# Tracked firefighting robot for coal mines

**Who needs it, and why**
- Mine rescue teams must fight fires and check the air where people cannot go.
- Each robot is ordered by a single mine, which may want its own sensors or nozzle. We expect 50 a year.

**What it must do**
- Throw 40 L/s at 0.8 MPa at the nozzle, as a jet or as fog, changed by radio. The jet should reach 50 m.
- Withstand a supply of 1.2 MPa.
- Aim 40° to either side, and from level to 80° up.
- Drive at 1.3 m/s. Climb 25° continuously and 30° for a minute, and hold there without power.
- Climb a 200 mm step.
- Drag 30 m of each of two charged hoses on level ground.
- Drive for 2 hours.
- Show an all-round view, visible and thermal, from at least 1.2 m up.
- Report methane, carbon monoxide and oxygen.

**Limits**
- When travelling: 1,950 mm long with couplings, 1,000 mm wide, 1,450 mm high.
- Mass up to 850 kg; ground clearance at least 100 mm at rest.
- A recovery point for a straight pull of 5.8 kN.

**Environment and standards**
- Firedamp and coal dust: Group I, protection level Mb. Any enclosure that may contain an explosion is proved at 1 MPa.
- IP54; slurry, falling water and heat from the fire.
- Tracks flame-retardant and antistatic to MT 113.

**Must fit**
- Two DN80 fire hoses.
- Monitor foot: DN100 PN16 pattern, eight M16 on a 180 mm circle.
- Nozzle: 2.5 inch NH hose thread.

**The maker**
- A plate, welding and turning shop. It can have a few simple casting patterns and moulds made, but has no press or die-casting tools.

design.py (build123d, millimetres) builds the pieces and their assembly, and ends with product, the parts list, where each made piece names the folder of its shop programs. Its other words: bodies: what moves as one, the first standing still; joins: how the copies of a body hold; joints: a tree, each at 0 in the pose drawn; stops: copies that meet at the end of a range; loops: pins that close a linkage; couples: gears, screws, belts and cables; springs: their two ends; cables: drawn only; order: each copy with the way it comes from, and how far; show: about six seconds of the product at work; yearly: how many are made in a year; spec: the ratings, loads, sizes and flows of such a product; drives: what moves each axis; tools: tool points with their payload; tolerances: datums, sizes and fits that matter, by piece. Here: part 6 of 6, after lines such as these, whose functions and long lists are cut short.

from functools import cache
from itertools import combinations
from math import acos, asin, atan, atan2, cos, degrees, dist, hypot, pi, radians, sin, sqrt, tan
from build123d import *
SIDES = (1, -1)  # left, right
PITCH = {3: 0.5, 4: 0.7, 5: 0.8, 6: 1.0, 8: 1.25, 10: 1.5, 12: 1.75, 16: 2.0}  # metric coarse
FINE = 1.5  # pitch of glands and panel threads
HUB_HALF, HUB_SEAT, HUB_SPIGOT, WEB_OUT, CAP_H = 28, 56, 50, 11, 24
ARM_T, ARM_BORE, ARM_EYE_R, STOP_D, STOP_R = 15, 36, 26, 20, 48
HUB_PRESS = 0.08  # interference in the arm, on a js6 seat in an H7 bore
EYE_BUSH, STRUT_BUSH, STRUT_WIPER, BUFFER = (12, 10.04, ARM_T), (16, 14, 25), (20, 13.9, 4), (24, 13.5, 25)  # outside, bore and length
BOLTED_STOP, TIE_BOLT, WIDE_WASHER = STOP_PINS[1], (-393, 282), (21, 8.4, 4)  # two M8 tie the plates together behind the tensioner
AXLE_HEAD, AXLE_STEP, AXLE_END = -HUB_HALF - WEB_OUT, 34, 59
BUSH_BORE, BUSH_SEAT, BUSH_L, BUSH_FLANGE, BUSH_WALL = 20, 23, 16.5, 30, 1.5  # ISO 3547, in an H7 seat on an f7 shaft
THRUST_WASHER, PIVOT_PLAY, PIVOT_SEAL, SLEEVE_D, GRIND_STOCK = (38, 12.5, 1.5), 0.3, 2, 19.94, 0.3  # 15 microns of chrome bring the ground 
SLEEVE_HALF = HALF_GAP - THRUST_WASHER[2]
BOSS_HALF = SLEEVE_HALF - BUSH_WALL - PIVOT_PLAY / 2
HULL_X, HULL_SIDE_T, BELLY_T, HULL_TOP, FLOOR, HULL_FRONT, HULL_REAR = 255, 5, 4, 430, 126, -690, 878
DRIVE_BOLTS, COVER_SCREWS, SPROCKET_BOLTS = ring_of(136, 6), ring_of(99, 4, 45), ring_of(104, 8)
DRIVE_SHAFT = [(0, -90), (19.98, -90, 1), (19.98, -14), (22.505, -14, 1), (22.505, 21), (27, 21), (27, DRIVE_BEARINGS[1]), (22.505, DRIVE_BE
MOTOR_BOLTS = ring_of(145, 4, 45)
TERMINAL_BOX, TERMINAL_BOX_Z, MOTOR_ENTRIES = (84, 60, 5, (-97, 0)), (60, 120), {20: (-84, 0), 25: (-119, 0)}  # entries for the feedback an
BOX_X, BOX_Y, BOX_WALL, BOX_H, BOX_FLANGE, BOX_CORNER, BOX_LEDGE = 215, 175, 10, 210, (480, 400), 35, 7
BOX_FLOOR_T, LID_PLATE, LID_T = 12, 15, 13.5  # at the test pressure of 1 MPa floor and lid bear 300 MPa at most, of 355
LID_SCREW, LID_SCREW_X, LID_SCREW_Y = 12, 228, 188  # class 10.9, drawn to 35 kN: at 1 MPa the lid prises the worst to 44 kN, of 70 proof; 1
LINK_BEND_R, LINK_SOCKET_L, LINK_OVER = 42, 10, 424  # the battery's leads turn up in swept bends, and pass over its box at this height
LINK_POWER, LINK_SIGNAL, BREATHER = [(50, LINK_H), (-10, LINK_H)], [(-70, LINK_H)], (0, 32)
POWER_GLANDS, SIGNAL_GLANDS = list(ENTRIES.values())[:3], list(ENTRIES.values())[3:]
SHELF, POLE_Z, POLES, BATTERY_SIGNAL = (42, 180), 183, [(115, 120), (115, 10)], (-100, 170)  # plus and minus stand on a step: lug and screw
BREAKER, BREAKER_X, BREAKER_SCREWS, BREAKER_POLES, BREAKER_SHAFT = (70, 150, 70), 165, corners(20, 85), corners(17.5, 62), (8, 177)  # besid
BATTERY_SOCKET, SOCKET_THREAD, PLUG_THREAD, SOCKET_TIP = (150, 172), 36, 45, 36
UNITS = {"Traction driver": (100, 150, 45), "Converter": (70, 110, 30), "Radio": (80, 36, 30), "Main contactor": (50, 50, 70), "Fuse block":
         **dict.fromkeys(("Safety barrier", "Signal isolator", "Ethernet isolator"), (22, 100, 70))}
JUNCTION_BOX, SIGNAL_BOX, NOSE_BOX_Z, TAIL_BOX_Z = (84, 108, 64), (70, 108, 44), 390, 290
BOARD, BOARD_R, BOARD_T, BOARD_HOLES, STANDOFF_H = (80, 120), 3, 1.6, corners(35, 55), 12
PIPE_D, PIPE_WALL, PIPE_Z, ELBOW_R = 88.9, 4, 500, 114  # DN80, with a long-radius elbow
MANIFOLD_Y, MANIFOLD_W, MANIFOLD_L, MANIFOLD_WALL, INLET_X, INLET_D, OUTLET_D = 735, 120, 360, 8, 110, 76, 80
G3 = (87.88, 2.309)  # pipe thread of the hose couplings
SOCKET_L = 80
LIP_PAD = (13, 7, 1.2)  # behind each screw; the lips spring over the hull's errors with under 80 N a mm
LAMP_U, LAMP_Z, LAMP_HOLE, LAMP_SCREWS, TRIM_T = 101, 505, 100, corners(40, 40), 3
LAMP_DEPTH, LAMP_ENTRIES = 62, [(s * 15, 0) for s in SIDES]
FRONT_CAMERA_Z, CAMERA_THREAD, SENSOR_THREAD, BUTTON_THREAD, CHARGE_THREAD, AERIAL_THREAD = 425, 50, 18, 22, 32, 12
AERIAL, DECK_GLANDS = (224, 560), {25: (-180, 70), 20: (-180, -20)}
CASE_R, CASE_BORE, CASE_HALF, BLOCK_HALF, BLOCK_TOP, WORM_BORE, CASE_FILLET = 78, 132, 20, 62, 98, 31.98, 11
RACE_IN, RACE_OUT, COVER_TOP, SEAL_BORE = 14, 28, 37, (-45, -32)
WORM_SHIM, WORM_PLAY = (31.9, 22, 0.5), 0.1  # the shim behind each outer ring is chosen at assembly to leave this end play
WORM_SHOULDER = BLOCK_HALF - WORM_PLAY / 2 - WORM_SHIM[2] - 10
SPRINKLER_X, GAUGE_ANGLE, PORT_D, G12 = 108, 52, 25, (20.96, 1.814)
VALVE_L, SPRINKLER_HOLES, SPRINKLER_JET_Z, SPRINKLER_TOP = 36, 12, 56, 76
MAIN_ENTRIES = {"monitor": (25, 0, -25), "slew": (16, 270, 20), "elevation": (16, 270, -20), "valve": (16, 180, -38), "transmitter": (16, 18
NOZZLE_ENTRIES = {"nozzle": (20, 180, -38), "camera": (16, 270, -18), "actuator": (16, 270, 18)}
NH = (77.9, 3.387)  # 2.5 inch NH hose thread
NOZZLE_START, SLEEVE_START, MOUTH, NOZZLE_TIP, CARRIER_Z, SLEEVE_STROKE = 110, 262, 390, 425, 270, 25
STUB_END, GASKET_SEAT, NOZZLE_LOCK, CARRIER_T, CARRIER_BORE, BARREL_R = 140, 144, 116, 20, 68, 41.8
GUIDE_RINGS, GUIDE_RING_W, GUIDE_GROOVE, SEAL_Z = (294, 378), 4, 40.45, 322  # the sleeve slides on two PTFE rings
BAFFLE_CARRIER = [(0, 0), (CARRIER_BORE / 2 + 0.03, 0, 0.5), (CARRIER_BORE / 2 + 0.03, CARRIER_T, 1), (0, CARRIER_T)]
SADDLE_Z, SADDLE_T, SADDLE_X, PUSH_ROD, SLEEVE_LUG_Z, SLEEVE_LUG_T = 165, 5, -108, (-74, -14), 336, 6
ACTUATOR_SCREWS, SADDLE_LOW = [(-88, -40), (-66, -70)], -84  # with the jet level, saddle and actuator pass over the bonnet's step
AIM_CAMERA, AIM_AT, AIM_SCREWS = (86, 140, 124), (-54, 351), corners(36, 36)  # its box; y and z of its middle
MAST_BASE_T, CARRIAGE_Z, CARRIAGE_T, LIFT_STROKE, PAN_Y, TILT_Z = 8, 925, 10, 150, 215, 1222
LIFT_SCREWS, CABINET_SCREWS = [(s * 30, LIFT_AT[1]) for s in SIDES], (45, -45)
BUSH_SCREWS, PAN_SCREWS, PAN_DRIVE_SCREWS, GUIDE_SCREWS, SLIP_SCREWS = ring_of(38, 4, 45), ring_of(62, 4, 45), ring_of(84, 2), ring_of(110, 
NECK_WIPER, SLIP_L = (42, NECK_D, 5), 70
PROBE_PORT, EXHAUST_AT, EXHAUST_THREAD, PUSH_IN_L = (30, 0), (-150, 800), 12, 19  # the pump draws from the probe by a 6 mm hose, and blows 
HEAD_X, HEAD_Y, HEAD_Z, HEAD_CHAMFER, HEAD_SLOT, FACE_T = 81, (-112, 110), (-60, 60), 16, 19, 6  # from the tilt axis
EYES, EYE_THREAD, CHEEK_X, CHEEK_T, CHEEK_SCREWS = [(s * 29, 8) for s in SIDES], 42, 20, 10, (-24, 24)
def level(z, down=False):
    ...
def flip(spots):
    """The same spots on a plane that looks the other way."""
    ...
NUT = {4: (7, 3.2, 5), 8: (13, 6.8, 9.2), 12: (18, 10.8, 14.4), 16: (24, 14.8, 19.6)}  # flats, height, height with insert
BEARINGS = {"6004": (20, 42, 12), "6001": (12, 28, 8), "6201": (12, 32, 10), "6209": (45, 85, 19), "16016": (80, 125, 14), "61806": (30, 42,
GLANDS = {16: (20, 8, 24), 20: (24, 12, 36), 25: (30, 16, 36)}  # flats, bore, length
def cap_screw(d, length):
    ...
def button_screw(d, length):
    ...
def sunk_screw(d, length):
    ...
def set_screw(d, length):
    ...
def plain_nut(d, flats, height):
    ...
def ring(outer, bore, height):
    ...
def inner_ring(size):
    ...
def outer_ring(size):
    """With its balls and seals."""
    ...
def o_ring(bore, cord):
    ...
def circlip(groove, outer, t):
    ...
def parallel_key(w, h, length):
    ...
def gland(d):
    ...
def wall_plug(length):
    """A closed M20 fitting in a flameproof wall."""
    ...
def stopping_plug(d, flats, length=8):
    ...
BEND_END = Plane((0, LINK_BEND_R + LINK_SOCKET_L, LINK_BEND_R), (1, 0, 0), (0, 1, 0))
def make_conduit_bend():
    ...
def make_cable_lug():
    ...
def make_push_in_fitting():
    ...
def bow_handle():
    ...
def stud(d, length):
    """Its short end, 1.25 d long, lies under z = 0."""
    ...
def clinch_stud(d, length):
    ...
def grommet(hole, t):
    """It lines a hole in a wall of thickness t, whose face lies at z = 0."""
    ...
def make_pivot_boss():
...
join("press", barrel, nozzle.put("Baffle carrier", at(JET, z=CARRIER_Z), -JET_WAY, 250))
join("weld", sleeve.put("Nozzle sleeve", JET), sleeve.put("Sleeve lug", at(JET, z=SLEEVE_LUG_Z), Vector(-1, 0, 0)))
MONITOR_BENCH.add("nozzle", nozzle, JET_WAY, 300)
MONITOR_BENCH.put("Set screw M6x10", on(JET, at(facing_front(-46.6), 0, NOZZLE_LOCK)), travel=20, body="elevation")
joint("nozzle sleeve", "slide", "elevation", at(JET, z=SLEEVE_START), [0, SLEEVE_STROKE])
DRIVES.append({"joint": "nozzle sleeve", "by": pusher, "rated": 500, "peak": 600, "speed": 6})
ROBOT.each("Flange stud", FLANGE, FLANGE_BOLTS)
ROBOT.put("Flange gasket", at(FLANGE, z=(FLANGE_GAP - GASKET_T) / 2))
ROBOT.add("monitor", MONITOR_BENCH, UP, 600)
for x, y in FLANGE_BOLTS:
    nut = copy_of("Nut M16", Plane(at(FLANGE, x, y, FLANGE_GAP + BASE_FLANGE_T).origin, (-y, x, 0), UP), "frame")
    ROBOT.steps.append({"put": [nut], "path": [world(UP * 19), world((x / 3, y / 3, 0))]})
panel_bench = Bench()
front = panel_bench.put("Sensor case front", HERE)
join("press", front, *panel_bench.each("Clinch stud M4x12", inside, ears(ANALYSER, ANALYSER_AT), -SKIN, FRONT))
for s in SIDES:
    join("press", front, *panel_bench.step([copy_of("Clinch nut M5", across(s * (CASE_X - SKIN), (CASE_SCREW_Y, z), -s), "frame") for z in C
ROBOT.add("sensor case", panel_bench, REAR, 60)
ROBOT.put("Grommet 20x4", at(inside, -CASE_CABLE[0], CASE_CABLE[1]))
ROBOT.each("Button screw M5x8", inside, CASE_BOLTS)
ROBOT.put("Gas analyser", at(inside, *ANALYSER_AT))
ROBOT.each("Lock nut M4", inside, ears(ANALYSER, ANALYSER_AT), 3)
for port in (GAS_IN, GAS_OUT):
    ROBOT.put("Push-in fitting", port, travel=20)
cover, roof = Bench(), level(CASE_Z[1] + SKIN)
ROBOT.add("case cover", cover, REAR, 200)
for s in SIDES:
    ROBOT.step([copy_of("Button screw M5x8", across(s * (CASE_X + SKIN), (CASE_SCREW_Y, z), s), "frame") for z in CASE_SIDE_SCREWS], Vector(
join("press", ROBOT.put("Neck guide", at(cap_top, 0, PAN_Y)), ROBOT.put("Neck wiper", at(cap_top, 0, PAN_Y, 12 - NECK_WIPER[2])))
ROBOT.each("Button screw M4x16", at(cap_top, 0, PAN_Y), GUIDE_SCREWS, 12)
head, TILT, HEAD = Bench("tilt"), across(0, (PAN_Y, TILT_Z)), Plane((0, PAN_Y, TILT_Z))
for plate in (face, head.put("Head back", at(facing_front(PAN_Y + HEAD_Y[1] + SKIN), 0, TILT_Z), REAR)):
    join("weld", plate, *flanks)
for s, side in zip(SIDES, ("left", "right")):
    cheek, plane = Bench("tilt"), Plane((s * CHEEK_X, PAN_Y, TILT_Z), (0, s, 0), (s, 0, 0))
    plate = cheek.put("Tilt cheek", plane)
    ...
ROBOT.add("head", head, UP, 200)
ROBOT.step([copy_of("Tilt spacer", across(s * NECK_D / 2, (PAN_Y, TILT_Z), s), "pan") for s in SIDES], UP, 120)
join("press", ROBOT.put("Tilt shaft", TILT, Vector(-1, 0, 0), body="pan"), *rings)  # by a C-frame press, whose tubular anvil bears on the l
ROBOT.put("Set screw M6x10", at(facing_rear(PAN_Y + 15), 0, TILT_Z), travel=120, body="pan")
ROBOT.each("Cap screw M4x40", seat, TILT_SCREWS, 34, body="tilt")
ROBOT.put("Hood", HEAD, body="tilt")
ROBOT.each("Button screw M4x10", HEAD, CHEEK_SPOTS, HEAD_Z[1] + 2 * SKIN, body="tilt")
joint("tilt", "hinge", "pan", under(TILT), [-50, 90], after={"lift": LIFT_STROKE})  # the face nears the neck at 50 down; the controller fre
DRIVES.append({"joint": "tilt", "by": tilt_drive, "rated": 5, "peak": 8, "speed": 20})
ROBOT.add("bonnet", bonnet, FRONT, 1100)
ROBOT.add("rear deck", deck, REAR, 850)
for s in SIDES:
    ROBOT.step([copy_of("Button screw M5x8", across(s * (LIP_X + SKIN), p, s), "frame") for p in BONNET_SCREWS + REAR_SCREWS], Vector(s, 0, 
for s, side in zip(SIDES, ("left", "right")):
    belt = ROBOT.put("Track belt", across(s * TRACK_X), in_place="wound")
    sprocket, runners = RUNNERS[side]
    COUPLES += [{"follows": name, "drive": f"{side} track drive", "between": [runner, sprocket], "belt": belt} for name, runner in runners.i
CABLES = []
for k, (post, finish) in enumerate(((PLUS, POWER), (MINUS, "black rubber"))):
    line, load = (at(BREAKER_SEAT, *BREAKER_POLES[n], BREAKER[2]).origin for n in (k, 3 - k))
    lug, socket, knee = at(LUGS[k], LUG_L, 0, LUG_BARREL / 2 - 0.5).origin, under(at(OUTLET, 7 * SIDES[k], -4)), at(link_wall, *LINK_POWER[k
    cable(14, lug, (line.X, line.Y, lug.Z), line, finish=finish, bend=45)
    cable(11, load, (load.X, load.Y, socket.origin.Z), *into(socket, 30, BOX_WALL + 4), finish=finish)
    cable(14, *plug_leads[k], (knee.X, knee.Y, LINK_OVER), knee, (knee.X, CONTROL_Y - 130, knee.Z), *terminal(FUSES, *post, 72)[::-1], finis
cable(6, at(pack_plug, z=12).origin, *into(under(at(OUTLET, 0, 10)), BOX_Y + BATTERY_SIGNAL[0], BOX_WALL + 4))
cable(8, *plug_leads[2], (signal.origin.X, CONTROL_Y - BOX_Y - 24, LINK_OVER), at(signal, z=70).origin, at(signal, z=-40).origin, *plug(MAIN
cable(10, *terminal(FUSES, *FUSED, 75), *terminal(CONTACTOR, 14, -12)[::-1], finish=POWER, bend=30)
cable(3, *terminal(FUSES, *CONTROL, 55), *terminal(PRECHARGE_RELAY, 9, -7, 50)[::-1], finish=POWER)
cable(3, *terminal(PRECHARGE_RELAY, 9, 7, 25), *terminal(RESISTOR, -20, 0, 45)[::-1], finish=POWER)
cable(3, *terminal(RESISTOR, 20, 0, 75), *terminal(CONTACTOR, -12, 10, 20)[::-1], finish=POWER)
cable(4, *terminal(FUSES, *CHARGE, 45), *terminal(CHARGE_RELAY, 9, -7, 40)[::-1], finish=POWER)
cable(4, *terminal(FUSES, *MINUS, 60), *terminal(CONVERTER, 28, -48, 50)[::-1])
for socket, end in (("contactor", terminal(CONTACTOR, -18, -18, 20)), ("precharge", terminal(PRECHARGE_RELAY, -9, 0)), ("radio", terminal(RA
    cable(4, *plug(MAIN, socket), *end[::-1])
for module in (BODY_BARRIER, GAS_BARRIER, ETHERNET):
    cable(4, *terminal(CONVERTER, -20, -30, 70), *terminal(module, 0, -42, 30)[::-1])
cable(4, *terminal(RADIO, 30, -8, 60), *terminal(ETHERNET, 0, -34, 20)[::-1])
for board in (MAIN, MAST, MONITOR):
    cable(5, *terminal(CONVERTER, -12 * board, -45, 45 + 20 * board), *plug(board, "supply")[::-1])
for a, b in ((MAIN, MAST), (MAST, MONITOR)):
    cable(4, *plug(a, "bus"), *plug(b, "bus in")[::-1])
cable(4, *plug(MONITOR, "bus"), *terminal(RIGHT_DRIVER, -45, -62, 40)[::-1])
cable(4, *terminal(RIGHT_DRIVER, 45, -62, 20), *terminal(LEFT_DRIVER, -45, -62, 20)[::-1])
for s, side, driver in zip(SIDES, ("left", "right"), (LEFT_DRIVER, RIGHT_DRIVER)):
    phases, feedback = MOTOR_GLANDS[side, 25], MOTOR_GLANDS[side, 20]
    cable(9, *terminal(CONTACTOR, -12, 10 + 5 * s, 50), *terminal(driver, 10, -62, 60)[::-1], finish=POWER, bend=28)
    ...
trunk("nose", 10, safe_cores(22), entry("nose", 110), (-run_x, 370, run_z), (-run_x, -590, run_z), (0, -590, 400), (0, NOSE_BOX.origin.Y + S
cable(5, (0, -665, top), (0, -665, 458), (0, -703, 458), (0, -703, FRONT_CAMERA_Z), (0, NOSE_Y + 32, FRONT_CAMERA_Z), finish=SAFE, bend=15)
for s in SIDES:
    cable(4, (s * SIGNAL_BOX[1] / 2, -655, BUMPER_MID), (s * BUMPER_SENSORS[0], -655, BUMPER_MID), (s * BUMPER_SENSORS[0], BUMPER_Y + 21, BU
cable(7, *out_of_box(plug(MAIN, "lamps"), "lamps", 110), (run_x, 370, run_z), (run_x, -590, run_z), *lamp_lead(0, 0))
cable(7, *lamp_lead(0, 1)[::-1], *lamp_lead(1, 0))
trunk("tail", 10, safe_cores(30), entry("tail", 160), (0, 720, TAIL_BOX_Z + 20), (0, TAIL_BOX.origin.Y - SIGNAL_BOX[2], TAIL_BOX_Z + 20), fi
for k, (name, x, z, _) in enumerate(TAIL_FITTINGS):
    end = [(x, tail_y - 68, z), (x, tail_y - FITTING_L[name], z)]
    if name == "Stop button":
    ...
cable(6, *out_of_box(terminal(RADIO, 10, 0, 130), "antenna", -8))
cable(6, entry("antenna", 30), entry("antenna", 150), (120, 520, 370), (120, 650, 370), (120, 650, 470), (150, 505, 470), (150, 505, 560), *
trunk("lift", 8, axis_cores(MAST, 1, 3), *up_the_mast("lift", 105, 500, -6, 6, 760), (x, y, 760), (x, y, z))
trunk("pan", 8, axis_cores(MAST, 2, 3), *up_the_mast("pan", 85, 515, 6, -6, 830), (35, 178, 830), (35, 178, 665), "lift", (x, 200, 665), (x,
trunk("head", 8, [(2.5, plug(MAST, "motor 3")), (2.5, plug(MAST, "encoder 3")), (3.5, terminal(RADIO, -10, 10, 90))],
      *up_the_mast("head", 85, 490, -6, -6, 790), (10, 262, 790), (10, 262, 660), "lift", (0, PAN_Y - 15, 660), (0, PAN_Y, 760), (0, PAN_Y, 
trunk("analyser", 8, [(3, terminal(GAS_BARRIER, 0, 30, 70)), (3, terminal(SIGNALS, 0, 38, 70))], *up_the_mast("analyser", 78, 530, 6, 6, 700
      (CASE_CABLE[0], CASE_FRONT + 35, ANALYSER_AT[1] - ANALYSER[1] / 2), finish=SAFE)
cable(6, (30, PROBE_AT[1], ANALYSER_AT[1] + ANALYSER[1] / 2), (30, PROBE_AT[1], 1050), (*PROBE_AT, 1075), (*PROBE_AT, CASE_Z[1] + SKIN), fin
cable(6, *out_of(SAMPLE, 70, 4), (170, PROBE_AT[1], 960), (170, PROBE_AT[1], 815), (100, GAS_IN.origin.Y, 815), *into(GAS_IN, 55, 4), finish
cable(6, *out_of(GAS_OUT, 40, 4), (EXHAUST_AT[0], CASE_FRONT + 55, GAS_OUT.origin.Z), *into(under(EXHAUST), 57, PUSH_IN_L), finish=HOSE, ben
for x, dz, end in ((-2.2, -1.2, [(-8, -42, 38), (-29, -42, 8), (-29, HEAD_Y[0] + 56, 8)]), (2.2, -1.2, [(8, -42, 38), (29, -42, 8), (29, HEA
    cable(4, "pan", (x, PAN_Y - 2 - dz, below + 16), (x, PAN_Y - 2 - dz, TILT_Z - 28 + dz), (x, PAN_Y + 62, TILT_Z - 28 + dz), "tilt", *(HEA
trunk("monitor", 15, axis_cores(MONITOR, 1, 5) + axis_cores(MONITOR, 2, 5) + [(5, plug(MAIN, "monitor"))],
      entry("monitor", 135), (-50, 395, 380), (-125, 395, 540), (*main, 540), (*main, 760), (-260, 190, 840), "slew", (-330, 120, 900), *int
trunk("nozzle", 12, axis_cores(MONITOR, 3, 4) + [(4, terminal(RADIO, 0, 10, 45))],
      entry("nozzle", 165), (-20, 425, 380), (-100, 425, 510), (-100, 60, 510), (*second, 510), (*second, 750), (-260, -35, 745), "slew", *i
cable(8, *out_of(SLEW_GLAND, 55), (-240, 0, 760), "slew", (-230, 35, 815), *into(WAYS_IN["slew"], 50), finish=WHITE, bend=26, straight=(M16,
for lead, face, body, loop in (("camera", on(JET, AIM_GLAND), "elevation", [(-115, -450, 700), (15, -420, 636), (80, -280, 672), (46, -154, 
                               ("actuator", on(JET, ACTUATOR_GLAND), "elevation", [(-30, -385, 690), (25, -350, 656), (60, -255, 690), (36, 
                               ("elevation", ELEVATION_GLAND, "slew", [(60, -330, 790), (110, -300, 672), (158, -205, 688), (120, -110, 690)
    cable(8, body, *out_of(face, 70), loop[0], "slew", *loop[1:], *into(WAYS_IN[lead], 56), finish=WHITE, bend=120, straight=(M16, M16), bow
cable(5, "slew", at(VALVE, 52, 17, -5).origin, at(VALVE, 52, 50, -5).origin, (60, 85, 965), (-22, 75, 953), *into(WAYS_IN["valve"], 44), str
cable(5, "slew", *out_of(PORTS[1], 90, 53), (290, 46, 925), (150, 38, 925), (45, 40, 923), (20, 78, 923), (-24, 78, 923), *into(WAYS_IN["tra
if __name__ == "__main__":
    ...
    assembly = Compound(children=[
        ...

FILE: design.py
        *[place * make_swivel_spindle() for place in PLACES["Swivel spindle"]],  # Swivel spindle
        *[place * make_riser_elbow() for place in PLACES["Riser elbow"]],  # Riser elbow
        *[place * make_waterway_loop() for place in PLACES["Waterway loop"]],  # Waterway loop
        *[place * make_junction_bracket() for place in PLACES["Junction bracket"]],  # Junction bracket
        *[place * make_swivel_cover() for place in PLACES["Swivel cover"]],  # Swivel cover
        *[place * inner_ring("16016") for place in PLACES["Bearing 16016 inner ring"]],  # Bearing 16016 inner ring
        *[place * outer_ring("16016") for place in PLACES["Bearing 16016 outer ring"]],  # Bearing 16016 outer ring
        *[place * parallel_key(6, 6, 25) for place in PLACES["Key 6x6x25"]],  # Key 6x6x25
        *[place * make_worm_wheel() for place in PLACES["Worm wheel"]],  # Worm wheel
        *[place * circlip(76.5, 88, 2.5) for place in PLACES["Circlip 80"]],  # Circlip 80
        *[place * o_ring(75, 3) for place in PLACES["Swivel O-ring"]],  # Swivel O-ring
        *[place * cap_screw(5, 55) for place in PLACES["Cap screw M5x55"]],  # Cap screw M5x55
        *[place * make_worm() for place in PLACES["Worm"]],  # Worm
        *[place * inner_ring("6201") for place in PLACES["Bearing 6201 inner ring"]],  # Bearing 6201 inner ring
        *[place * outer_ring("6201") for place in PLACES["Bearing 6201 outer ring"]],  # Bearing 6201 outer ring
        *[place * make_worm_cap() for place in PLACES["Worm cap"]],  # Worm cap
        *[place * cap_screw(4, 12) for place in PLACES["Cap screw M4x12"]],  # Cap screw M4x12
        *[place * make_hand_knob() for place in PLACES["Hand knob"]],  # Hand knob
        *[place * set_screw(5, 10) for place in PLACES["Set screw M5x10"]],  # Set screw M5x10
        *[place * make_motor_plate() for place in PLACES["Motor plate"]],  # Motor plate
        *[place * sunk_screw(4, 12) for place in PLACES["Countersunk screw M4x12"]],  # Countersunk screw M4x12
        *[place * make_gear_motor() for place in PLACES["Monitor gear motor"]],  # Monitor gear motor
        *[place * make_gear_motor_output() for place in PLACES["Monitor gear motor output"]],  # Monitor gear motor output
        *[place * gland(16) for place in PLACES["Gland M16"]],  # Gland M16
        *[place * make_grease_nipple() for place in PLACES["Grease nipple"]],  # Grease nipple
        *[place * make_outlet_elbow() for place in PLACES["Outlet elbow"]],  # Outlet elbow
        *[place * make_outlet_stub() for place in PLACES["Outlet stub"]],  # Outlet stub
        *[place * lidded_box(JUNCTION_BOX, *MAIN_ENTRIES.values()) for place in PLACES["Junction box"]],  # Junction box
        *[place * make_sprinkler_valve() for place in PLACES["Sprinkler valve"]],  # Sprinkler valve
        *[place * make_valve_coil() for place in PLACES["Sprinkler valve coil"]],  # Sprinkler valve coil
        *[place * make_sprinkler() for place in PLACES["Sprinkler"]],  # Sprinkler
        *[place * make_pressure_transmitter() for place in PLACES["Pressure transmitter"]],  # Pressure transmitter
        *[place * make_nozzle_body() for place in PLACES["Nozzle body"]],  # Nozzle body
        *[place * make_nozzle_bracket() for place in PLACES["Nozzle bracket"]],  # Nozzle bracket
        *[place * make_baffle_carrier() for place in PLACES["Baffle carrier"]],  # Baffle carrier
        *[place * make_baffle() for place in PLACES["Baffle"]],  # Baffle
        *[place * ring(77, 66, 5) for place in PLACES["Nozzle gasket"]],  # Nozzle gasket
        *[place * circlip(2 * GUIDE_GROOVE, 83.95, GUIDE_RING_W) for place in PLACES["Guide ring"]],  # Guide ring
        *[place * o_ring(78.4, 3) for place in PLACES["Nozzle O-ring"]],  # Nozzle O-ring
        *[place * make_aiming_camera() for place in PLACES["Aiming camera"]],  # Aiming camera
        *[place * make_aiming_camera_front() for place in PLACES["Aiming camera front"]],  # Aiming camera front
        *[place * window(48, 10) for place in PLACES["Aiming camera window"]],  # Aiming camera window
        *[place * button_screw(5, 12) for place in PLACES["Button screw M5x12"]],  # Button screw M5x12
        *[place * make_nozzle_actuator() for place in PLACES["Nozzle actuator"]],  # Nozzle actuator
        *[place * make_nozzle_push_rod() for place in PLACES["Nozzle push rod"]],  # Nozzle push rod
        *[place * make_nozzle_sleeve() for place in PLACES["Nozzle sleeve"]],  # Nozzle sleeve
        *[place * make_sleeve_lug() for place in PLACES["Sleeve lug"]],  # Sleeve lug
        *[place * set_screw(6, 10) for place in PLACES["Set screw M6x10"]],  # Set screw M6x10
        *[place * make_sensor_case_front() for place in PLACES["Sensor case front"]],  # Sensor case front
        *[place * clinch_stud(4, 12) for place in PLACES["Clinch stud M4x12"]],  # Clinch stud M4x12
        *[place * grommet(20, 4) for place in PLACES["Grommet 20x4"]],  # Grommet 20x4
        *[place * button_screw(5, 8) for place in PLACES["Button screw M5x8"]],  # Button screw M5x8
        *[place * make_analyser() for place in PLACES["Gas analyser"]],  # Gas analyser
        *[place * make_sensor_case_cover() for place in PLACES["Sensor case cover"]],  # Sensor case cover
        *[place * make_probe() for place in PLACES["Gas and sound probe"]],  # Gas and sound probe
        *[place * make_neck_guide() for place in PLACES["Neck guide"]],  # Neck guide
        *[place * button_screw(4, 16) for place in PLACES["Button screw M4x16"]],  # Button screw M4x16
        *[place * make_head_face() for place in PLACES["Head face"]],  # Head face
        *[place * make_left_head_side() for place in PLACES["Left head side"]],  # Left head side
        *[place * make_right_head_side() for place in PLACES["Right head side"]],  # Right head side
        *[place * make_head_back() for place in PLACES["Head back"]],  # Head back
        *[place * make_head_camera() for place in PLACES["Thermal imager"]],  # Thermal imager
        *[place * window(34, 3) for place in PLACES["Thermal imager window"]],  # Thermal imager window
        *[place * make_bezel() for place in PLACES["Bezel"]],  # Bezel
        *[place * make_head_camera() for place in PLACES["Zoom camera"]],  # Zoom camera
        *[place * window(34, 3) for place in PLACES["Zoom camera window"]],  # Zoom camera window
        *[place * make_tilt_cheek() for place in PLACES["Tilt cheek"]],  # Tilt cheek
        *[place * inner_ring("6001") for place in PLACES["Bearing 6001 inner ring"]],  # Bearing 6001 inner ring
        *[place * outer_ring("6001") for place in PLACES["Bearing 6001 outer ring"]],  # Bearing 6001 outer ring
        *[place * make_tilt_drive() for place in PLACES["Tilt drive"]],  # Tilt drive
        *[place * make_tilt_drive_output() for place in PLACES["Tilt drive output"]],  # Tilt drive output
        *[place * cap_screw(4, 40) for place in PLACES["Cap screw M4x40"]],  # Cap screw M4x40
        *[place * make_tilt_spacer() for place in PLACES["Tilt spacer"]],  # Tilt spacer
        *[place * make_tilt_shaft() for place in PLACES["Tilt shaft"]],  # Tilt shaft
        *[place * make_hood() for place in PLACES["Hood"]],  # Hood

        *[place * make_front_bulkhead() for place in PLACES["Front bulkhead"]],  # Front bulkhead
        *[place * grommet(20, 6) for place in PLACES["Grommet 20x6"]],  # Grommet 20x6
        *[place * ring(*EYE_BUSH) for place in PLACES["Eye bush"]],  # Eye bush
        *[place * ring(*STRUT_BUSH) for place in PLACES["Strut bush"]],  # Strut bush
        *[place * ring(*STRUT_WIPER) for place in PLACES["Strut wiper"]],  # Strut wiper
        *[place * ring(*BUFFER) for place in PLACES["Bump buffer"]],  # Bump buffer
        *[place * make_control_box_floor() for place in PLACES["Control box floor"]],  # Control box floor
        *[place * bow_handle() for place in PLACES["Lid handle"]],  # Lid handle
        *[place * make_lid_seal() for place in PLACES["Lid O-ring"]],  # Lid O-ring
        *[place * wall_plug(18) for place in PLACES["Breather drain"]],  # Breather drain
        *[place * wall_plug(30) for place in PLACES["Antenna coupler"]],  # Antenna coupler
        *[place * bought_unit(UNITS["Signal isolator"]) for place in PLACES["Signal isolator"]],  # Signal isolator
        *[place * bought_unit(UNITS["Ethernet isolator"]) for place in PLACES["Ethernet isolator"]],  # Ethernet isolator
        *[place * bought_unit(UNITS["DC relay"]) for place in PLACES["DC relay"]],  # DC relay
        *[place * bought_unit(UNITS["Precharge resistor"]) for place in PLACES["Precharge resistor"]],  # Precharge resistor
        *[place * make_bridge_shim() for place in PLACES["Bridge shim"]],  # Bridge shim
        *[place * button_screw(8, 12) for place in PLACES["Button screw M8x12"]],  # Button screw M8x12
        *[place * make_nose_bracket() for place in PLACES["Nose bracket"]],  # Nose bracket
        *[place * make_cover_rail() for place in PLACES["Cover rail"]],  # Cover rail
        *[place * ring(*LIP_PAD) for place in PLACES["Lip pad"]],  # Lip pad
        *[place * make_tail_spacer() for place in PLACES["Tail spacer"]],  # Tail spacer
        *[place * button_screw(5, 16) for place in PLACES["Button screw M5x16"]],  # Button screw M5x16
        *[place * plain_nut(25, 30, 4) for place in PLACES["Panel nut M25"]],  # Panel nut M25
        *[place * plain_nut(32, 38, 4) for place in PLACES["Panel nut M32"]],  # Panel nut M32
        *[place * make_antenna_plug() for place in PLACES["Antenna plug"]],  # Antenna plug
        *[place * stud(16, 35) for place in PLACES["Flange stud"]],  # Flange stud
        *[place * plain_nut(16, *NUT[16][:2]) for place in PLACES["Nut M16"]],  # Nut M16
        *[place * make_limit_lug() for place in PLACES["Limit lug"]],  # Limit lug
        *[place * cap_screw(8, 8) for place in PLACES["Cap screw M8x8"]],  # Cap screw M8x8
        *[place * lidded_box(SIGNAL_BOX, *NOZZLE_ENTRIES.values()) for place in PLACES["Nozzle junction box"]],  # Nozzle junction box
        *[place * make_sprinkler_deflector() for place in PLACES["Sprinkler deflector"]],  # Sprinkler deflector
        *[place * ring(*NECK_WIPER) for place in PLACES["Neck wiper"]],  # Neck wiper
        *[place * make_pivot_boss() for place in PLACES["Pivot boss"]],  # Pivot boss
        *[place * make_thrust_washer() for place in PLACES["Thrust washer"]],  # Thrust washer
        *[place * o_ring(BUSH_FLANGE, PIVOT_SEAL) for place in PLACES["Pivot O-ring"]],  # Pivot O-ring
        *[place * make_bolted_stop_pin() for place in PLACES["Bolted stop pin"]],  # Bolted stop pin
        *[place * ring(*WIDE_WASHER) for place in PLACES["Wide washer"]],  # Wide washer
        *[place * cap_screw(8, 80) for place in PLACES["Cap screw M8x80"]],  # Cap screw M8x80
        *[place * make_battery_wall() for place in PLACES["Battery wall"]],  # Battery wall
        *[place * make_battery_lid() for place in PLACES["Battery lid"]],  # Battery lid
        *[place * make_breaker() for place in PLACES["Breaker"]],  # Breaker
        *[place * make_breaker_handle() for place in PLACES["Breaker handle"]],  # Breaker handle
        *[place * make_battery_socket() for place in PLACES["Battery socket"]],  # Battery socket
        *[place * make_battery_plug() for place in PLACES["Battery plug"]],  # Battery plug
        *[place * make_cable_lug() for place in PLACES["Cable lug"]],  # Cable lug
        *[place * make_conduit_bend() for place in PLACES["Conduit bend"]],  # Conduit bend
        *[place * cap_screw(8, 12) for place in PLACES["Cap screw M8x12"]],  # Cap screw M8x12
        *[place * cap_screw(LID_SCREW, 30) for place in PLACES["Cap screw M12x30"]],  # Cap screw M12x30
        *[place * make_mast_driver_board() for place in PLACES["Mast driver board"]],  # Mast driver board
        *[place * o_ring(84, 3) for place in PLACES["Weather O-ring"]],  # Weather O-ring
        *[place * ring(*WORM_SHIM) for place in PLACES["Worm shim"]],  # Worm shim
        *[place * stopping_plug(16, 17) for place in PLACES["Stopping plug"]],  # Stopping plug
        *[place * stopping_plug(G12[0], 19, 12) for place in PLACES["Drain plug"]],  # Drain plug
        *[place * make_seam_lap() for place in PLACES["Seam lap"]],  # Seam lap
        *[place * make_push_in_fitting() for place in PLACES["Push-in fitting"]],  # Push-in fitting
        *[place * make_exhaust_vent() for place in PLACES["Exhaust vent"]],  # Exhaust vent
        *[place * make_track_belt() for place in PLACES["Track belt"]],  # Track belt
    ])

RED, BLACK, GREY, STAINLESS, ZINC = "#d8303c paint", "#1c1c1e paint", "#4a4a48 paint", "stainless steel", "zinc steel"
S235, S355, DC01, C45, S304 = "mild steel S235", "structural steel S355", "steel DC01", "steel C45", "stainless steel 304"
MADE = [
    (S235, BLACK, ["Track post", "Bearing cartridge", "Seal cover", "Bridge", "Head face", "Tilt cheek"]),
    (S235, RED, ["Tow lug", "Cabinet cap", "Cover rail", "Tail spacer"]),
    (S235, GREY, ["Road wheel", "Roller", "Idler", "Hub cap", "Boss"]),
    (S235, ZINC, ["Wheel hub", "Bearing spacer", "Plate spacer", "Slide spacer", "Bumper spacer", "End washer", "Bridge shim", "Mast base", "Carriage", "Pan housing"]),
    (S355, GREY, ["Side plate", "Box floor", "Control box floor", "Box side wall", "Box end wall", "Box link wall", "Box gland wall", "Box flange", "Box lid", "Battery wall", "Battery lid"]),
    (S355, BLACK, ["Hull belly", "Hull side", "Track beam", "Bulkhead", "Front bulkhead", "Tow rib", "Swing arm", "Front arm", "Idler slide", "Pivot boss"]),
    (C45, ZINC, ["Wheel axle", "Stop pin", "Bolted stop pin", "Jack pin", "Strut sleeve"]),
    (C45, "hard chrome", ["Pivot sleeve", "Strut pin", "Clevis pin", "Strut rod"]),
    ("aluminium 5052-H32", "aluminium", ["Equipment tray"]),
    (C45, "blackened steel", ["Sprocket hub"]),
    ("alloy steel 42CrMo4", "blackened steel", ["Drive shaft", "Sprocket"]),
    ("hardened shaft steel", "ground steel", ["Guide rod"]),  # hard chromed as bought
    ("spring steel", BLACK, ["Suspension spring"]),
    ("phosphor bronze", "bronze", ["Baffle carrier"]),
    ("rubber CR", "dark grey rubber", ["Tyre"]),
    ("rubber EPDM", "black rubber", ["Flange gasket"]),
    ("acetal (POM)", "black plastic", ["Neck guide"]),
    (DC01, RED, ["Bonnet top", "Monitor deck", "Left bonnet side", "Right bonnet side", "Nose", "Nose bracket", "Bumper", "Rear deck", "Left rear side", "Right rear side", "Tail panel", "Rear cover", "Cabinet side", "Cabinet back", "Sensor case cover", "Hood", "Seam lap"]),
    (DC01, BLACK, ["Scoop", "Grille", "Lamp surround", "Cabinet front", "Sensor case front", "Left head side", "Right head side", "Head back"]),
    (S304, RED, ["Base flange", "Swivel housing", "Swivel cover", "Swivel spindle", "Gear case", "Riser elbow", "Waterway loop", "Outlet elbow", "Outlet stub", "Pipe boss", "Worm cap", "Limit lug"]),  # the three elbows are its cast grade CF8
    (S304, BLACK, ["Motor plate", "Junction bracket", "Nozzle bracket", "Neck"]),
    (S304, STAINLESS, ["Manifold", "Manifold end", "Inlet socket", "Inlet bracket", "Main pipe", "Riser pipe", "Flange ring", "Riser flange", "Worm", "Hand knob", "Nozzle body", "Nozzle sleeve", "Sleeve lug",
                       "Baffle", "Sprinkler", "Sprinkler deflector", "Bezel", "Tilt shaft", "Tilt spacer", "Thrust washer"]),
    ("FR4", "green", ["Main board", "Driver board", "Mast driver board"]),
]
STANDARDS = {"Cap screw": "ISO4762", "Button screw": "ISO7380", "Countersunk screw": "ISO10642", "Set screw": "ISO4026", "Lock nut": "ISO10511", "Thin nut": "ISO4035", "Washer": "ISO7089", "Clinch nut": "CLINCH",
             "Hexagon bolt": "ISO4017", "Nut": "ISO4032", "Clinch stud": "STUD"}


def thread(d, plane, spots, depth, pitch=None, male=False):
    """Threads that run from a plane inward."""
    return [{"male": male, "d": d, "pitch": pitch or PITCH[d], "from": xyz(at(plane, *p).origin), "to": xyz(at(plane, *p, -depth).origin)} for p in spots]


def male(d, depth, pitch=FINE, z=0):
    return thread(d, level(z), [(0, 0)], depth, pitch, True)


def female(d, depth, pitch=FINE, z=0):
    return thread(d, level(z), [(0, 0)], depth, pitch)


def entry_threads(size, entries):
    return [t for d, *place in entries.values() for t in thread(d, box_side(size, *place), [(0, 0)], 10, FINE)]


def bought(name, finish, grams, threads=(), material="steel", **more):
    return {"bought": name, "finish": finish, "material": material, "grams": grams, **({"threads": list(threads)} if threads else {}), **more}


REDUCER = "bevel planetary reducer 27:1, 450 N m, hollow keyed output 40 mm"
TRACTION_MOTOR = "flameproof brushless DC motor 48 V 3 kW 3200 rpm, 9 N m, with Hall sensors, encoder and spring-applied brake 23 N m inside its housing"
GEAR_MOTOR = "flameproof DC gear motor 24 V 65 W, 3.7 A, 200 rpm, 3.1 N m, 5 N m at 5.9 A, with EMC filter and multi-turn absolute encoder"
PAN_DRIVE, TILT_DRIVE = (f"flameproof worm gear motor 24 V 10 W, 5 rpm, 5 N m, IP66, with EMC filter and absolute encoder, hollow shaft {d} mm, {lead}" for d, lead in ((30, "gland entry"), (12, "potted lead")))
LIFT = "flameproof linear actuator 24 V 600 N 15 mm/s, stroke 150, self-locking, IP66, with end switches and absolute encoder"
PUSHER = "flameproof linear actuator 24 V 500 N 6 mm/s, stroke 25, self-locking, with end switches and potentiometer"
HEADLIGHT, CAMERA, AIMING = "flameproof LED headlight 24 V 18 W, through-wired", "intrinsically safe camera with LED ring light, 12 V 4 W, M50", "flameproof aiming camera, 24 V 5 W over Ethernet"
THERMAL, ZOOM = "flameproof thermal imager 384 x 288 with germanium window, IP66, 24 V 3 W over Ethernet", "flameproof zoom camera, IP66, 24 V 5 W over Ethernet"
SLIP = "flameproof slip ring in a stainless housing, 6 ways 2 A and two Ethernet links, with potted rotor leads"
SOLENOID = "flameproof solenoid valve G1/2, 24 V 8 W, 16 bar, potted lead"
BOUGHT = {
    "Track belt": bought("rubber track 150 mm, 55 steel cores, flame-retardant and antistatic to MT113", "#77777a rubber", 17000, material="rubber CR"),
    "Reducer housing": bought(REDUCER, GREY, 15000, thread(10, level(-HULL_SIDE_T), DRIVE_BOLTS, 24) + thread(8, MOTOR_FACE, MOTOR_BOLTS, 18), "cast iron"),
    "Reducer output": bought(REDUCER, "steel", 1600), "Reducer input": bought(REDUCER, "steel", 300),
    "Traction motor": bought(TRACTION_MOTOR, BLACK, 14000, [t for d, spot in MOTOR_ENTRIES.items() for t in thread(d, level(TERMINAL_BOX_Z[1]), [spot], 10, FINE)]),
    "Traction motor rotor": bought(TRACTION_MOTOR, "steel", 4650),
    "Pivot bush": bought("flanged composite bush 20 x 23 x 16.5, flange 30", "tin-plated steel", 15.8, material="mild steel strip with sintered bronze and PTFE lining"),
    "Wide washer": bought("thick washer DIN 7349 M8, 8.4 x 21 x 4", ZINC, 9),
    "Eye bush": bought("dry-running polymer plain bush 10 x 12 x 15", "dark grey plastic", 1, material="PA6-GF30"),
    "Strut bush": bought("dry-running polymer plain bush 14 x 16 x 25", "dark grey plastic", 2, material="PA6-GF30"),
    "Strut wiper": bought("rod wiper 14 x 20 x 4", "black rubber", 1, material="rubber NBR"), "Neck wiper": bought("rod wiper 34 x 42 x 5", "black rubber", 3, material="rubber FKM"),
    "Bump buffer": bought("hollow rubber buffer 13.5 x 24 x 25", "black rubber", 10, material="rubber CR"),
    "Worm wheel": bought("stock throated worm wheel, module 2, 62 teeth, right hand, CuSn12, bore 80 with keyway", "bronze", 1100, material="phosphor bronze"),
    "Flange stud": bought("stud DIN 939 M16 x 35, 8.8", ZINC, 85, male(16, 55, PITCH[16], 35)),
    "Lid handle": bought("weld-on bow handle 120 x 40, rod 10", GREY, 110, material=S235),
    "Lip pad": bought("shim washer DIN 988 7 x 13 x 1.2, plain steel", RED, 1, material=DC01),
    "Lid O-ring": bought("O-ring 475 x 3", "black rubber", 13, material="rubber NBR"),
    "Breather drain": bought("flameproof breather and drain M20 x 1.5, sintered, IP66", STAINLESS, 60, male(20, 8), S304),
    "Stopping plug": bought("flameproof stopping plug M16 x 1.5", "nickel", 35, male(16, 8), "brass"),
    "Antenna coupler": bought("flameproof antenna coupler M20 x 1.5 with intrinsically safe output", STAINLESS, 110, male(20, 8), S304),
    "Antenna plug": bought("right-angle coaxial screw plug", "nickel", 20, female(AERIAL_THREAD, 5, z=-7), "brass"),
    "Shaft seal": bought("double lip shaft seal 45 x 62 x 8", "black rubber", 20, material="rubber NBR"),
    "Key 12x8x40": bought("parallel key DIN6885 A 12 x 8 x 40", "steel", 28), "Key 6x6x25": bought("parallel key DIN6885 A 6 x 6 x 25, stainless", STAINLESS, 7, material=S304),
    "Battery": bought("lithium iron phosphate battery 51.2 V 80 Ah, with protection, thermistors and management unit", "#2a4f8f paint", 34000, thread(8, level(POLE_Z), POLES, 12)),
    "Cable lug": bought("tubular cable lug 35 mm2, M8, with insulating boot", "tin-plated copper", 20, material="copper"),
    "Breaker": bought("two-pole DC circuit breaker and isolator 80 V 250 A, breaks 10 kA, with tunnel terminals and rotary shaft", "grey plastic", 1500, material="plastic"),
    "Breaker handle": bought("flameproof rotary operator M20 x 1.5 with floating shaft coupling, padlockable, IP66", "red plastic", 220, male(20, LID_T), "brass"),
    "Battery socket": bought("flameproof socket M36 x 1.5, 80 V 250 A, two poles and six pilot contacts, potted leads", "nickel", 620, male(SOCKET_THREAD, BOX_WALL + 4) + male(PLUG_THREAD, 24, z=SOCKET_TIP), "brass"),
    "Battery plug": bought("flameproof right-angle plug 80 V 250 A, two poles and six pilot contacts, keyed, with coupling ring and three glands, IP66", "nickel", 1300, female(PLUG_THREAD, 20, z=SOCKET_TIP), "brass"),
    "Conduit bend": bought("flameproof swept bend 90 degrees, M25 x 1.5 swivelling male to female", "nickel", 250, male(25, 8) + thread(25, BEND_END, [(0, 0)], LINK_SOCKET_L, FINE), "brass"),
    "Traction driver": bought("brushless motor driver 48 V, 80 A, 150 A peak, CAN, with Hall and encoder inputs, cooled through its base plate", "aluminium", 1200, material="aluminium"),
    "Converter": bought("isolated DC converter 48 V to 24 V, 600 W, cooled through its base plate", "aluminium", 500, material="aluminium"),
    "Radio": bought("mesh radio with a video switch that feeds three cameras, 24 V 8 W, outside antenna", "aluminium", 150, material="aluminium"),
    "Main contactor": bought("sealed DC contactor 48 V 300 A, coil 24 V 4 W", "black plastic", 450, material="plastic"),
    "Fuse block": bought("fuse block 80 V with negative stud: 250 A main, 15 A control and 20 A charge fuses", "white plastic", 250, material="plastic"),
    "Safety barrier": bought("intrinsic safety barrier with 12 V supply, 18 W", "#2f6fd0 plastic", 200, material="plastic"),
    "Signal isolator": bought("intrinsically safe galvanic isolator, four pulse channels and CAN, 24 V", "#2f6fd0 plastic", 150, material="plastic"),
    "Ethernet isolator": bought("intrinsically safe Ethernet isolator, two ports, 24 V", "#2f6fd0 plastic", 150, material="plastic"),
    "DC relay": bought("sealed DC relay 80 V 30 A, coil 24 V 1.5 W with diode", "black plastic", 60, material="plastic"),
    "Precharge resistor": bought("aluminium-housed resistor 47 ohm 50 W", "aluminium", 35, material="aluminium"),
    "Standoff": bought("hexagon standoff M3 x 12, male and female", "brass", 3, male(3, 6, PITCH[3]) + female(3, 7, PITCH[3], STANDOFF_H), "brass"),
    **{f"Gland M{d}": bought(f"flameproof cable gland M{d} x 1.5", "nickel", d * GLANDS[d][2] // 10, male(d, 8), "brass") for d in GLANDS},
    **{f"Panel nut M{d}": bought(f"lock nut M{d} x 1.5", "nickel", round(d / 4), female(d, 4, z=4), "brass") for d in (AERIAL_THREAD, SENSOR_THREAD, *DECK_GLANDS, BUTTON_THREAD, CHARGE_THREAD, CAMERA_THREAD)},
    **{f"Grommet {hole}x{t}": bought(f"cable grommet, hole {hole}, wall {t}", "black rubber", hole // 6, material="rubber CR") for hole, t in ((20, 6), (20, 4), (36, 6), (36, 8))},
    "Drain valve": bought("automatic drain valve G1/2, shuts above 0.5 bar", STAINLESS, 120, male(G12[0], 12, G12[1]), S304),
    "Drain plug": bought("hexagon screw plug DIN 910 G1/2, stainless", RED, 60, male(G12[0], 12, G12[1]), S304),
    "Pipe elbow": bought("butt-weld elbow EN 10253, 88.9 x 4, long radius", STAINLESS, 1500, material=S304),
    "Hose coupling": bought("fire hose coupling DN80 with check valve, G3 male", "nickel", 2200, male(G3[0], 26, G3[1]), "brass"),
    "Headlight": bought(HEADLIGHT, "chrome", 700, thread(4, HERE, LAMP_SCREWS, 6) + thread(16, level(-LAMP_DEPTH, True), LAMP_ENTRIES, 10, FINE)), "Headlight lens": bought(HEADLIGHT, "clear", 80, material="glass"),
    "Camera": bought(CAMERA, STAINLESS, 350, male(CAMERA_THREAD, 34)), "Camera window": bought(CAMERA, "#f2f4ff glass", 30, material="glass"),
    "Obstacle sensor": bought("intrinsically safe ultrasonic obstacle sensor M18, 12 V, NPN output", "black plastic", 30, male(SENSOR_THREAD, 24), "plastic"),
    "Stop button": bought("flameproof mushroom stop switch M22, latching, two NC contacts, potted lead", "red plastic", 70, male(BUTTON_THREAD, 12), "plastic"),
    "Key switch": bought("flameproof key switch 22 mm, 60 V 20 A, potted lead", "black plastic", 80, male(BUTTON_THREAD, 12), "plastic"),
    "Charge socket": bought("flameproof charge socket 60 V 32 A, with pilot contacts and screw cap, IP66, potted lead", "nickel", 420, male(CHARGE_THREAD, 12), "brass"),
    "Antenna": bought("whip antenna 1.4 GHz, bulkhead mount", "grey plastic", 90, male(AERIAL_THREAD, 12), "plastic"),
    "Monitor gear motor": bought(GEAR_MOTOR, BLACK, 1400, thread(16, MOTOR_GLAND, [(0, 0)], 10, FINE)), "Monitor gear motor output": bought(GEAR_MOTOR, "steel", 20),
    "Grease nipple": bought("grease nipple DIN 71412 M6", STAINLESS, 3, male(6, 5, PITCH[6]), S304),
    **{f"Circlip {d}": bought(f"stainless shaft circlip DIN 471 {d} x {t}", STAINLESS, grams, material="stainless spring steel 301", flexible=True) for d, t, grams in ((80, 2.5, 27), (30, 1.5, 3), (10, 1, 0.4))},
    "Guide ring": bought("split PTFE guide ring 84 x 80.9 x 4", "brown plastic", 5, material="PTFE", flexible=True),
    "Nozzle gasket": bought("flat gasket for 2.5 inch NH, 66 x 77 x 5", "black rubber", 7, material="rubber EPDM"),
    "Swivel O-ring": {"bought": "ORING 75x3"}, "Nozzle O-ring": {"bought": "ORING 78x3"}, "Weather O-ring": {"bought": "ORING 84x3"}, "Pivot O-ring": {"bought": "ORING 30x2"},
    "Worm shim": bought("shim ring 22 x 32 x 0.5, steel, DIN 988", "steel", 1.7),
    "Junction box": bought("flameproof junction box, 20 terminals", BLACK, 900, entry_threads(JUNCTION_BOX, MAIN_ENTRIES)),
    "Nozzle junction box": bought("flameproof junction box, 12 terminals", "#a9adb5 paint", 650, entry_threads(SIGNAL_BOX, NOZZLE_ENTRIES)),
    "Signal box": bought("intrinsically safe junction box, 12 terminals", "#a9adb5 paint", 400),
    "Sprinkler valve": bought(SOLENOID, STAINLESS, 400, male(G12[0], 12, G12[1]) + female(G12[0], 14, G12[1], VALVE_L), S304), "Sprinkler valve coil": bought(SOLENOID, "black plastic", 180),
    "Pressure transmitter": bought("flameproof pressure transmitter 0 to 16 bar, G1/2, 4 to 20 mA, potted lead", STAINLESS, 200, male(G12[0], 12, G12[1]), S304),
    "Nozzle actuator": bought(PUSHER, BLACK, 1300, thread(6, level(SADDLE_Z + SADDLE_T, True), flip(ACTUATOR_SCREWS), 12) + thread(16, ACTUATOR_GLAND, [(0, 0)], 10, FINE)),
    "Nozzle push rod": bought(PUSHER, STAINLESS, 90, female(6, 16, PITCH[6])),
    "Aiming camera": bought(AIMING, BLACK, 1900, thread(5, AIM_SIDE.offset(-SADDLE_T), AIM_SCREWS, 10) + thread(16, AIM_GLAND, [(0, 0)], 10, FINE)),
    "Aiming camera front": bought(AIMING, STAINLESS, 400), "Aiming camera window": bought(AIMING, "#3c5560 glass", 40, material="glass"),
    "Lift actuator": bought(LIFT, GREY, 2600, thread(6, level(0, True), [(x, 0) for x, _ in LIFT_SCREWS], 12) + thread(16, LIFT_GLAND, [(0, 0)], 10, FINE)),
    "Lift rod": bought(LIFT, STAINLESS, 250, female(8, 16, PITCH[8])),
    "Ball bush": bought("flanged linear ball bush LMF16L, 16 x 28 x 70, stainless", STAINLESS, 200, material="stainless steel 440C"),
    "Pan drive": bought(PAN_DRIVE, BLACK, 1200, thread(5, HERE, PAN_DRIVE_SCREWS, 12) + thread(3, level(-34, True), SLIP_SCREWS, 8) + thread(16, PAN_GLAND, [(0, 0)], 10, FINE)),
    "Pan drive output": bought(PAN_DRIVE, "steel", 130),
    "Tilt drive": bought(TILT_DRIVE, BLACK, 850), "Tilt drive output": bought(TILT_DRIVE, "steel", 50),
    "Slip ring": bought(SLIP, STAINLESS, 480, thread(16, SLIP_GLAND, [(0, 0)], 10, FINE), S304), "Slip ring rotor": bought(SLIP, STAINLESS, 50, material=S304),
    "Gas analyser": bought("intrinsically safe gas analyser for CH4, CO, O2 and CO2 with sampling pump, 12 V 3 W", "#d9a400 paint", 900, [t for port in GAS_PORTS for t in thread(5, port, [(0, 0)], 6)]),
    "Push-in fitting": bought("push-in pneumatic fitting M5, 6 mm tube, straight, 10 bar", "nickel", 11, male(5, 4, PITCH[5]), "brass"),
    "Exhaust vent": bought("push-in bulkhead fitting M12 x 1.5, 6 mm tube, with sintered vent", "nickel", 25, male(EXHAUST_THREAD, 12), "brass"),
    "Gas and sound probe": bought("intrinsically safe gas intake with microphone, temperature and humidity sensors, 12 V", BLACK, 450, thread(5, level(0, True), [PROBE_PORT], 6)),
    "Thermal imager": bought(THERMAL, "steel", 380, male(EYE_THREAD, 7, 1, FACE_T + 7)), "Thermal imager window": bought(THERMAL, "#77797f glass", 10, material="glass"),
    "Zoom camera": bought(ZOOM, "steel", 380, male(EYE_THREAD, 7, 1, FACE_T + 7)), "Zoom camera window": bought(ZOOM, "#3a3d44 glass", 10, material="glass"),
    **{f"Bearing {size} {part} ring": {"bought": f"BEARING {size}"} for size in ("6004", "6001", "6201") for part in ("inner", "outer")},
    **{f"Bearing {size} {part} ring": bought("sealed ball bearing {}, {} x {} x {}, {}, clearance {}".format(size, *BEARINGS[size], steel, play), "ground steel", round(grams * share), material=steel)
       for size, grams, steel, play in (("6209", 420, "bearing steel", "C3"), ("16016", 600, "bearing steel", "C3"), ("61806", 26, "stainless steel 440C", "CN"))
       for part, share in (("inner", 0.4), ("outer", 0.6))},
    **{name: {"bought": f"{standard} {name.split()[-1]}" + ", thread lock" * ("screw" in kind), "finish": STAINLESS if kind in ("Button screw", "Set screw") else ZINC} for name in PLACES for kind, standard in STANDARDS.items() if name.startswith(kind + " M")},
    "Cap screw M12x30": {"bought": "ISO4762 M12x30, class 10.9, thread lock", "finish": "zinc flake steel"},
}
TURNED_THREADS = {
    "Wheel axle": male(16, AXLE_END - AXLE_STEP - 4, PITCH[16], AXLE_END), "Inlet socket": female(G3[0], 30, G3[1], SOCKET_L),
    "Outlet stub": male(NH[0], 18, NH[1], STUB_END), "Nozzle body": female(NH[0], 28, NH[1], NOZZLE_START + 28),
    "Baffle": male(12, CARRIER_T - 3, PITCH[12], CARRIER_Z + CARRIER_T - 3), "Baffle carrier": female(12, CARRIER_T, PITCH[12], CARRIER_T),
    "Pipe boss": female(G12[0], 15, G12[1], 24), "Sprinkler": male(G12[0], 9, G12[1], -3), "Bezel": female(EYE_THREAD, 8, 1, 8),
    "Box link wall": thread(25, level(BOX_WALL), LINK_POWER, BOX_WALL, FINE) + thread(20, level(BOX_WALL), LINK_SIGNAL + [BREATHER], BOX_WALL, FINE),
    "Battery wall": thread(SOCKET_THREAD, level(BOX_WALL), [BATTERY_SOCKET], BOX_WALL, FINE) + thread(20, level(BOX_WALL), [BREATHER], BOX_WALL, FINE),
    "Battery lid": thread(20, level(LID_T), [(BREAKER_X, 0)], LID_T, FINE),
    "Box gland wall": thread(25, level(BOX_WALL), POWER_GLANDS, BOX_WALL, FINE) + thread(20, level(BOX_WALL), SIGNAL_GLANDS, BOX_WALL, FINE),
}


def held(datum, *features):
    """A point on the face where a piece seats, and a point on each face that is held: to a fit, or to plus or minus so much."""
    return {"general": "ISO 2768-mK", "datums": [list(datum)], "features": [{"at": list(p), "size" if isinstance(band, str) else "place": band} for p, band in features]}


# The shoulders of a swivel's bearings lie 56.2 +-0.11 apart, over a stack of 56 at most
TOLERANCES = {
    "Wheel hub": held((29, 0, ARM_T / 2), (((HUB_SEAT + HUB_PRESS) / 2, 0, 0), "js6")),
    "Pivot boss": held((16, 0, BOSS_HALF), ((BUSH_SEAT / 2, 0, 0), "H7"), ((16, 0, -BOSS_HALF), 0.05)),
    "Pivot sleeve": held((8, 0, 0), ((SLEEVE_D / 2, 0, SLEEVE_HALF), "js6"), ((8, 0, 2 * SLEEVE_HALF), 0.05)),
    "Drive shaft": held((25, 0, 21), ((DRIVE_SHAFT[4][0], 0, 10), "js6")),
    "Baffle carrier": held((32, 0, CARRIER_T), ((BAFFLE_CARRIER[1][0], 0, CARRIER_T / 2), "js6")),
    "Gear case": held((72, 0, -CASE_HALF), ((72, 0, CASE_HALF), 0.05)),
    "Swivel housing": held((72, 0, -CASE_HALF), ((60, 0, -RACE_OUT - 0.2), 0.03)),
    "Swivel cover": held((72, 0, CASE_HALF), ((60, 0, RACE_OUT), 0.03)),
    "Worm": held((7.5, 0, -WORM_SHOULDER), ((7.5, 0, WORM_SHOULDER), 0.1)),
}
ROLL = {"left track drive": -360, "right track drive": -360}

product = {
    "name": "Tracked mine firefighting robot",
    "yearly": 50,
    "pieces": {**{name: {"folder": name.lower().replace(" ", "_"), "material": material, "finish": finish, **({"threads": TURNED_THREADS[name]} if name in TURNED_THREADS else {})}
                  for material, finish, names in MADE for name in names}, **BOUGHT},
    "bodies": BODIES,

    "joins": JOINS,
    "joints": JOINTS,
    "stops": STOPS,
    "loops": LOOPS,
    "couples": COUPLES,
    "springs": SPRINGS,
    "drives": DRIVES,
    "tools": [{"on": "Baffle-1", "at": world(at(JET, z=NOZZLE_TIP).origin), "payload_kg": 2}],  # the water that the nozzle holds
    # Rails. 51.2 V, 130 A, 240 A at peak: battery, two-pole breaker, plug (two 35 mm2 leads), 250 A fuse, contactor, two traction drivers; each feeds its motor by three 10 mm2 cores and reads its Hall sensors and encoder (feedback trunk).
    # The plug's pilot loop opens the battery's protection before the poles part.
    # A relay and 47 ohm precharge the drivers with 1.1 A; the contactor closes once they report 48 V.
    # The charge socket (32 A) is dead until the charger's pilot contacts feed the coil of the charge relay, which lies behind a 20 A fuse.
    # 24 V, 25 A: 15 A fuse, key switch, converter, to the three boards, the barriers and the isolators. 5 V, 0.5 A: on each board, to the encoders. All that these rails reach outside the boxes is flameproof.
    # 12 V, twice 1.5 A, intrinsically safe: one barrier feeds the nose and tail trunks, the other the analyser. Their echo and CAN lines pass the signal isolator, their video the Ethernet isolator,
    # and the antenna its coupler; the safe terminals lie 55 mm and more from the others.
    # Main board: both brakes (feedback trunks), contactor and precharge coils, headlights (lamp lead), sprinkler valve and pressure transmitter (monitor trunk), the signal isolator,
    # the radio, whose switch feeds the three flameproof cameras, and CAN to the battery and all drivers.
    # Mast driver board: lift, limited to 1.9 A, and pan and tilt, to 0.7 A; tilt and the head's cameras pass the slip ring. Driver board: slew and elevation (monitor trunk), 5.9 A, and the sleeve (nozzle trunk), 1.2 A.
    # Both read each motor's current and its absolute encoder or potentiometer, so no axis needs homing.
    # The stop button, on a lead of its own, breaks the feed of the contactor, the precharge relay and the brakes, which then close, and through the bus cable puts all six motor bridges to sleep.
    # After power-up or a stop, each driver board's controller pulses its bridges' sleep line low to free their outputs; it cannot lift the line against the stop loop.
    "cables": CABLES,
    "order": ROBOT.steps,
    "tolerances": TOLERANCES,
    "show": [
        {"move": {**ROLL, "lift": LIFT_STROKE}, "seconds": 1.5},
        {"light": True, "move": {"pan": 60, "tilt": -20, "slew": 35, "elevation": -25}, "seconds": 1.2},
        {"move": {"pan": -60, "tilt": 25, "slew": -35, "elevation": 25, "nozzle sleeve": SLEEVE_STROKE}, "seconds": 1.8},
        {"move": {"pan": 0, "tilt": 0, "slew": 0, "elevation": 0, "nozzle sleeve": 0}, "seconds": 1},
        {"move": {"left track drive": 0, "right track drive": 0, "lift": 0}, "seconds": 1.2},
    ],
    "spec": {
        "grams": 650000,
        "size": [None, 880, 1285], "volts": 51.2, "watts": 2000, "run_hours": 2, "ip": 54, "use": "vehicle, outdoor, wet",
        "flows": [{"of": "water", "bar": 12, "in": world((s * INLET_X, HULL_REAR + 60, PIPE_Z)), "out": world(at(JET, 41, 0, MOUTH + 5).origin), "bore": 4} for s in SIDES],
        "loads": [{"on": "Tow lug-1", "newtons": 5800, "way": world(FRONT)}, {"on": "Nozzle body-1", "newtons": 2640, "way": world(-JET_WAY)},  # the jet at 12 bar
                  {"in": "Manifold-1", "bar": 12}, {"in": "Waterway loop-1", "bar": 12}, {"in": "Box lid-1", "bar": 10}, {"in": "Battery lid-1", "bar": 10}, {"in": "Box floor-1", "bar": 10}],
        "mates": [["Riser flange-1", "PCD 180"]],
    },
}
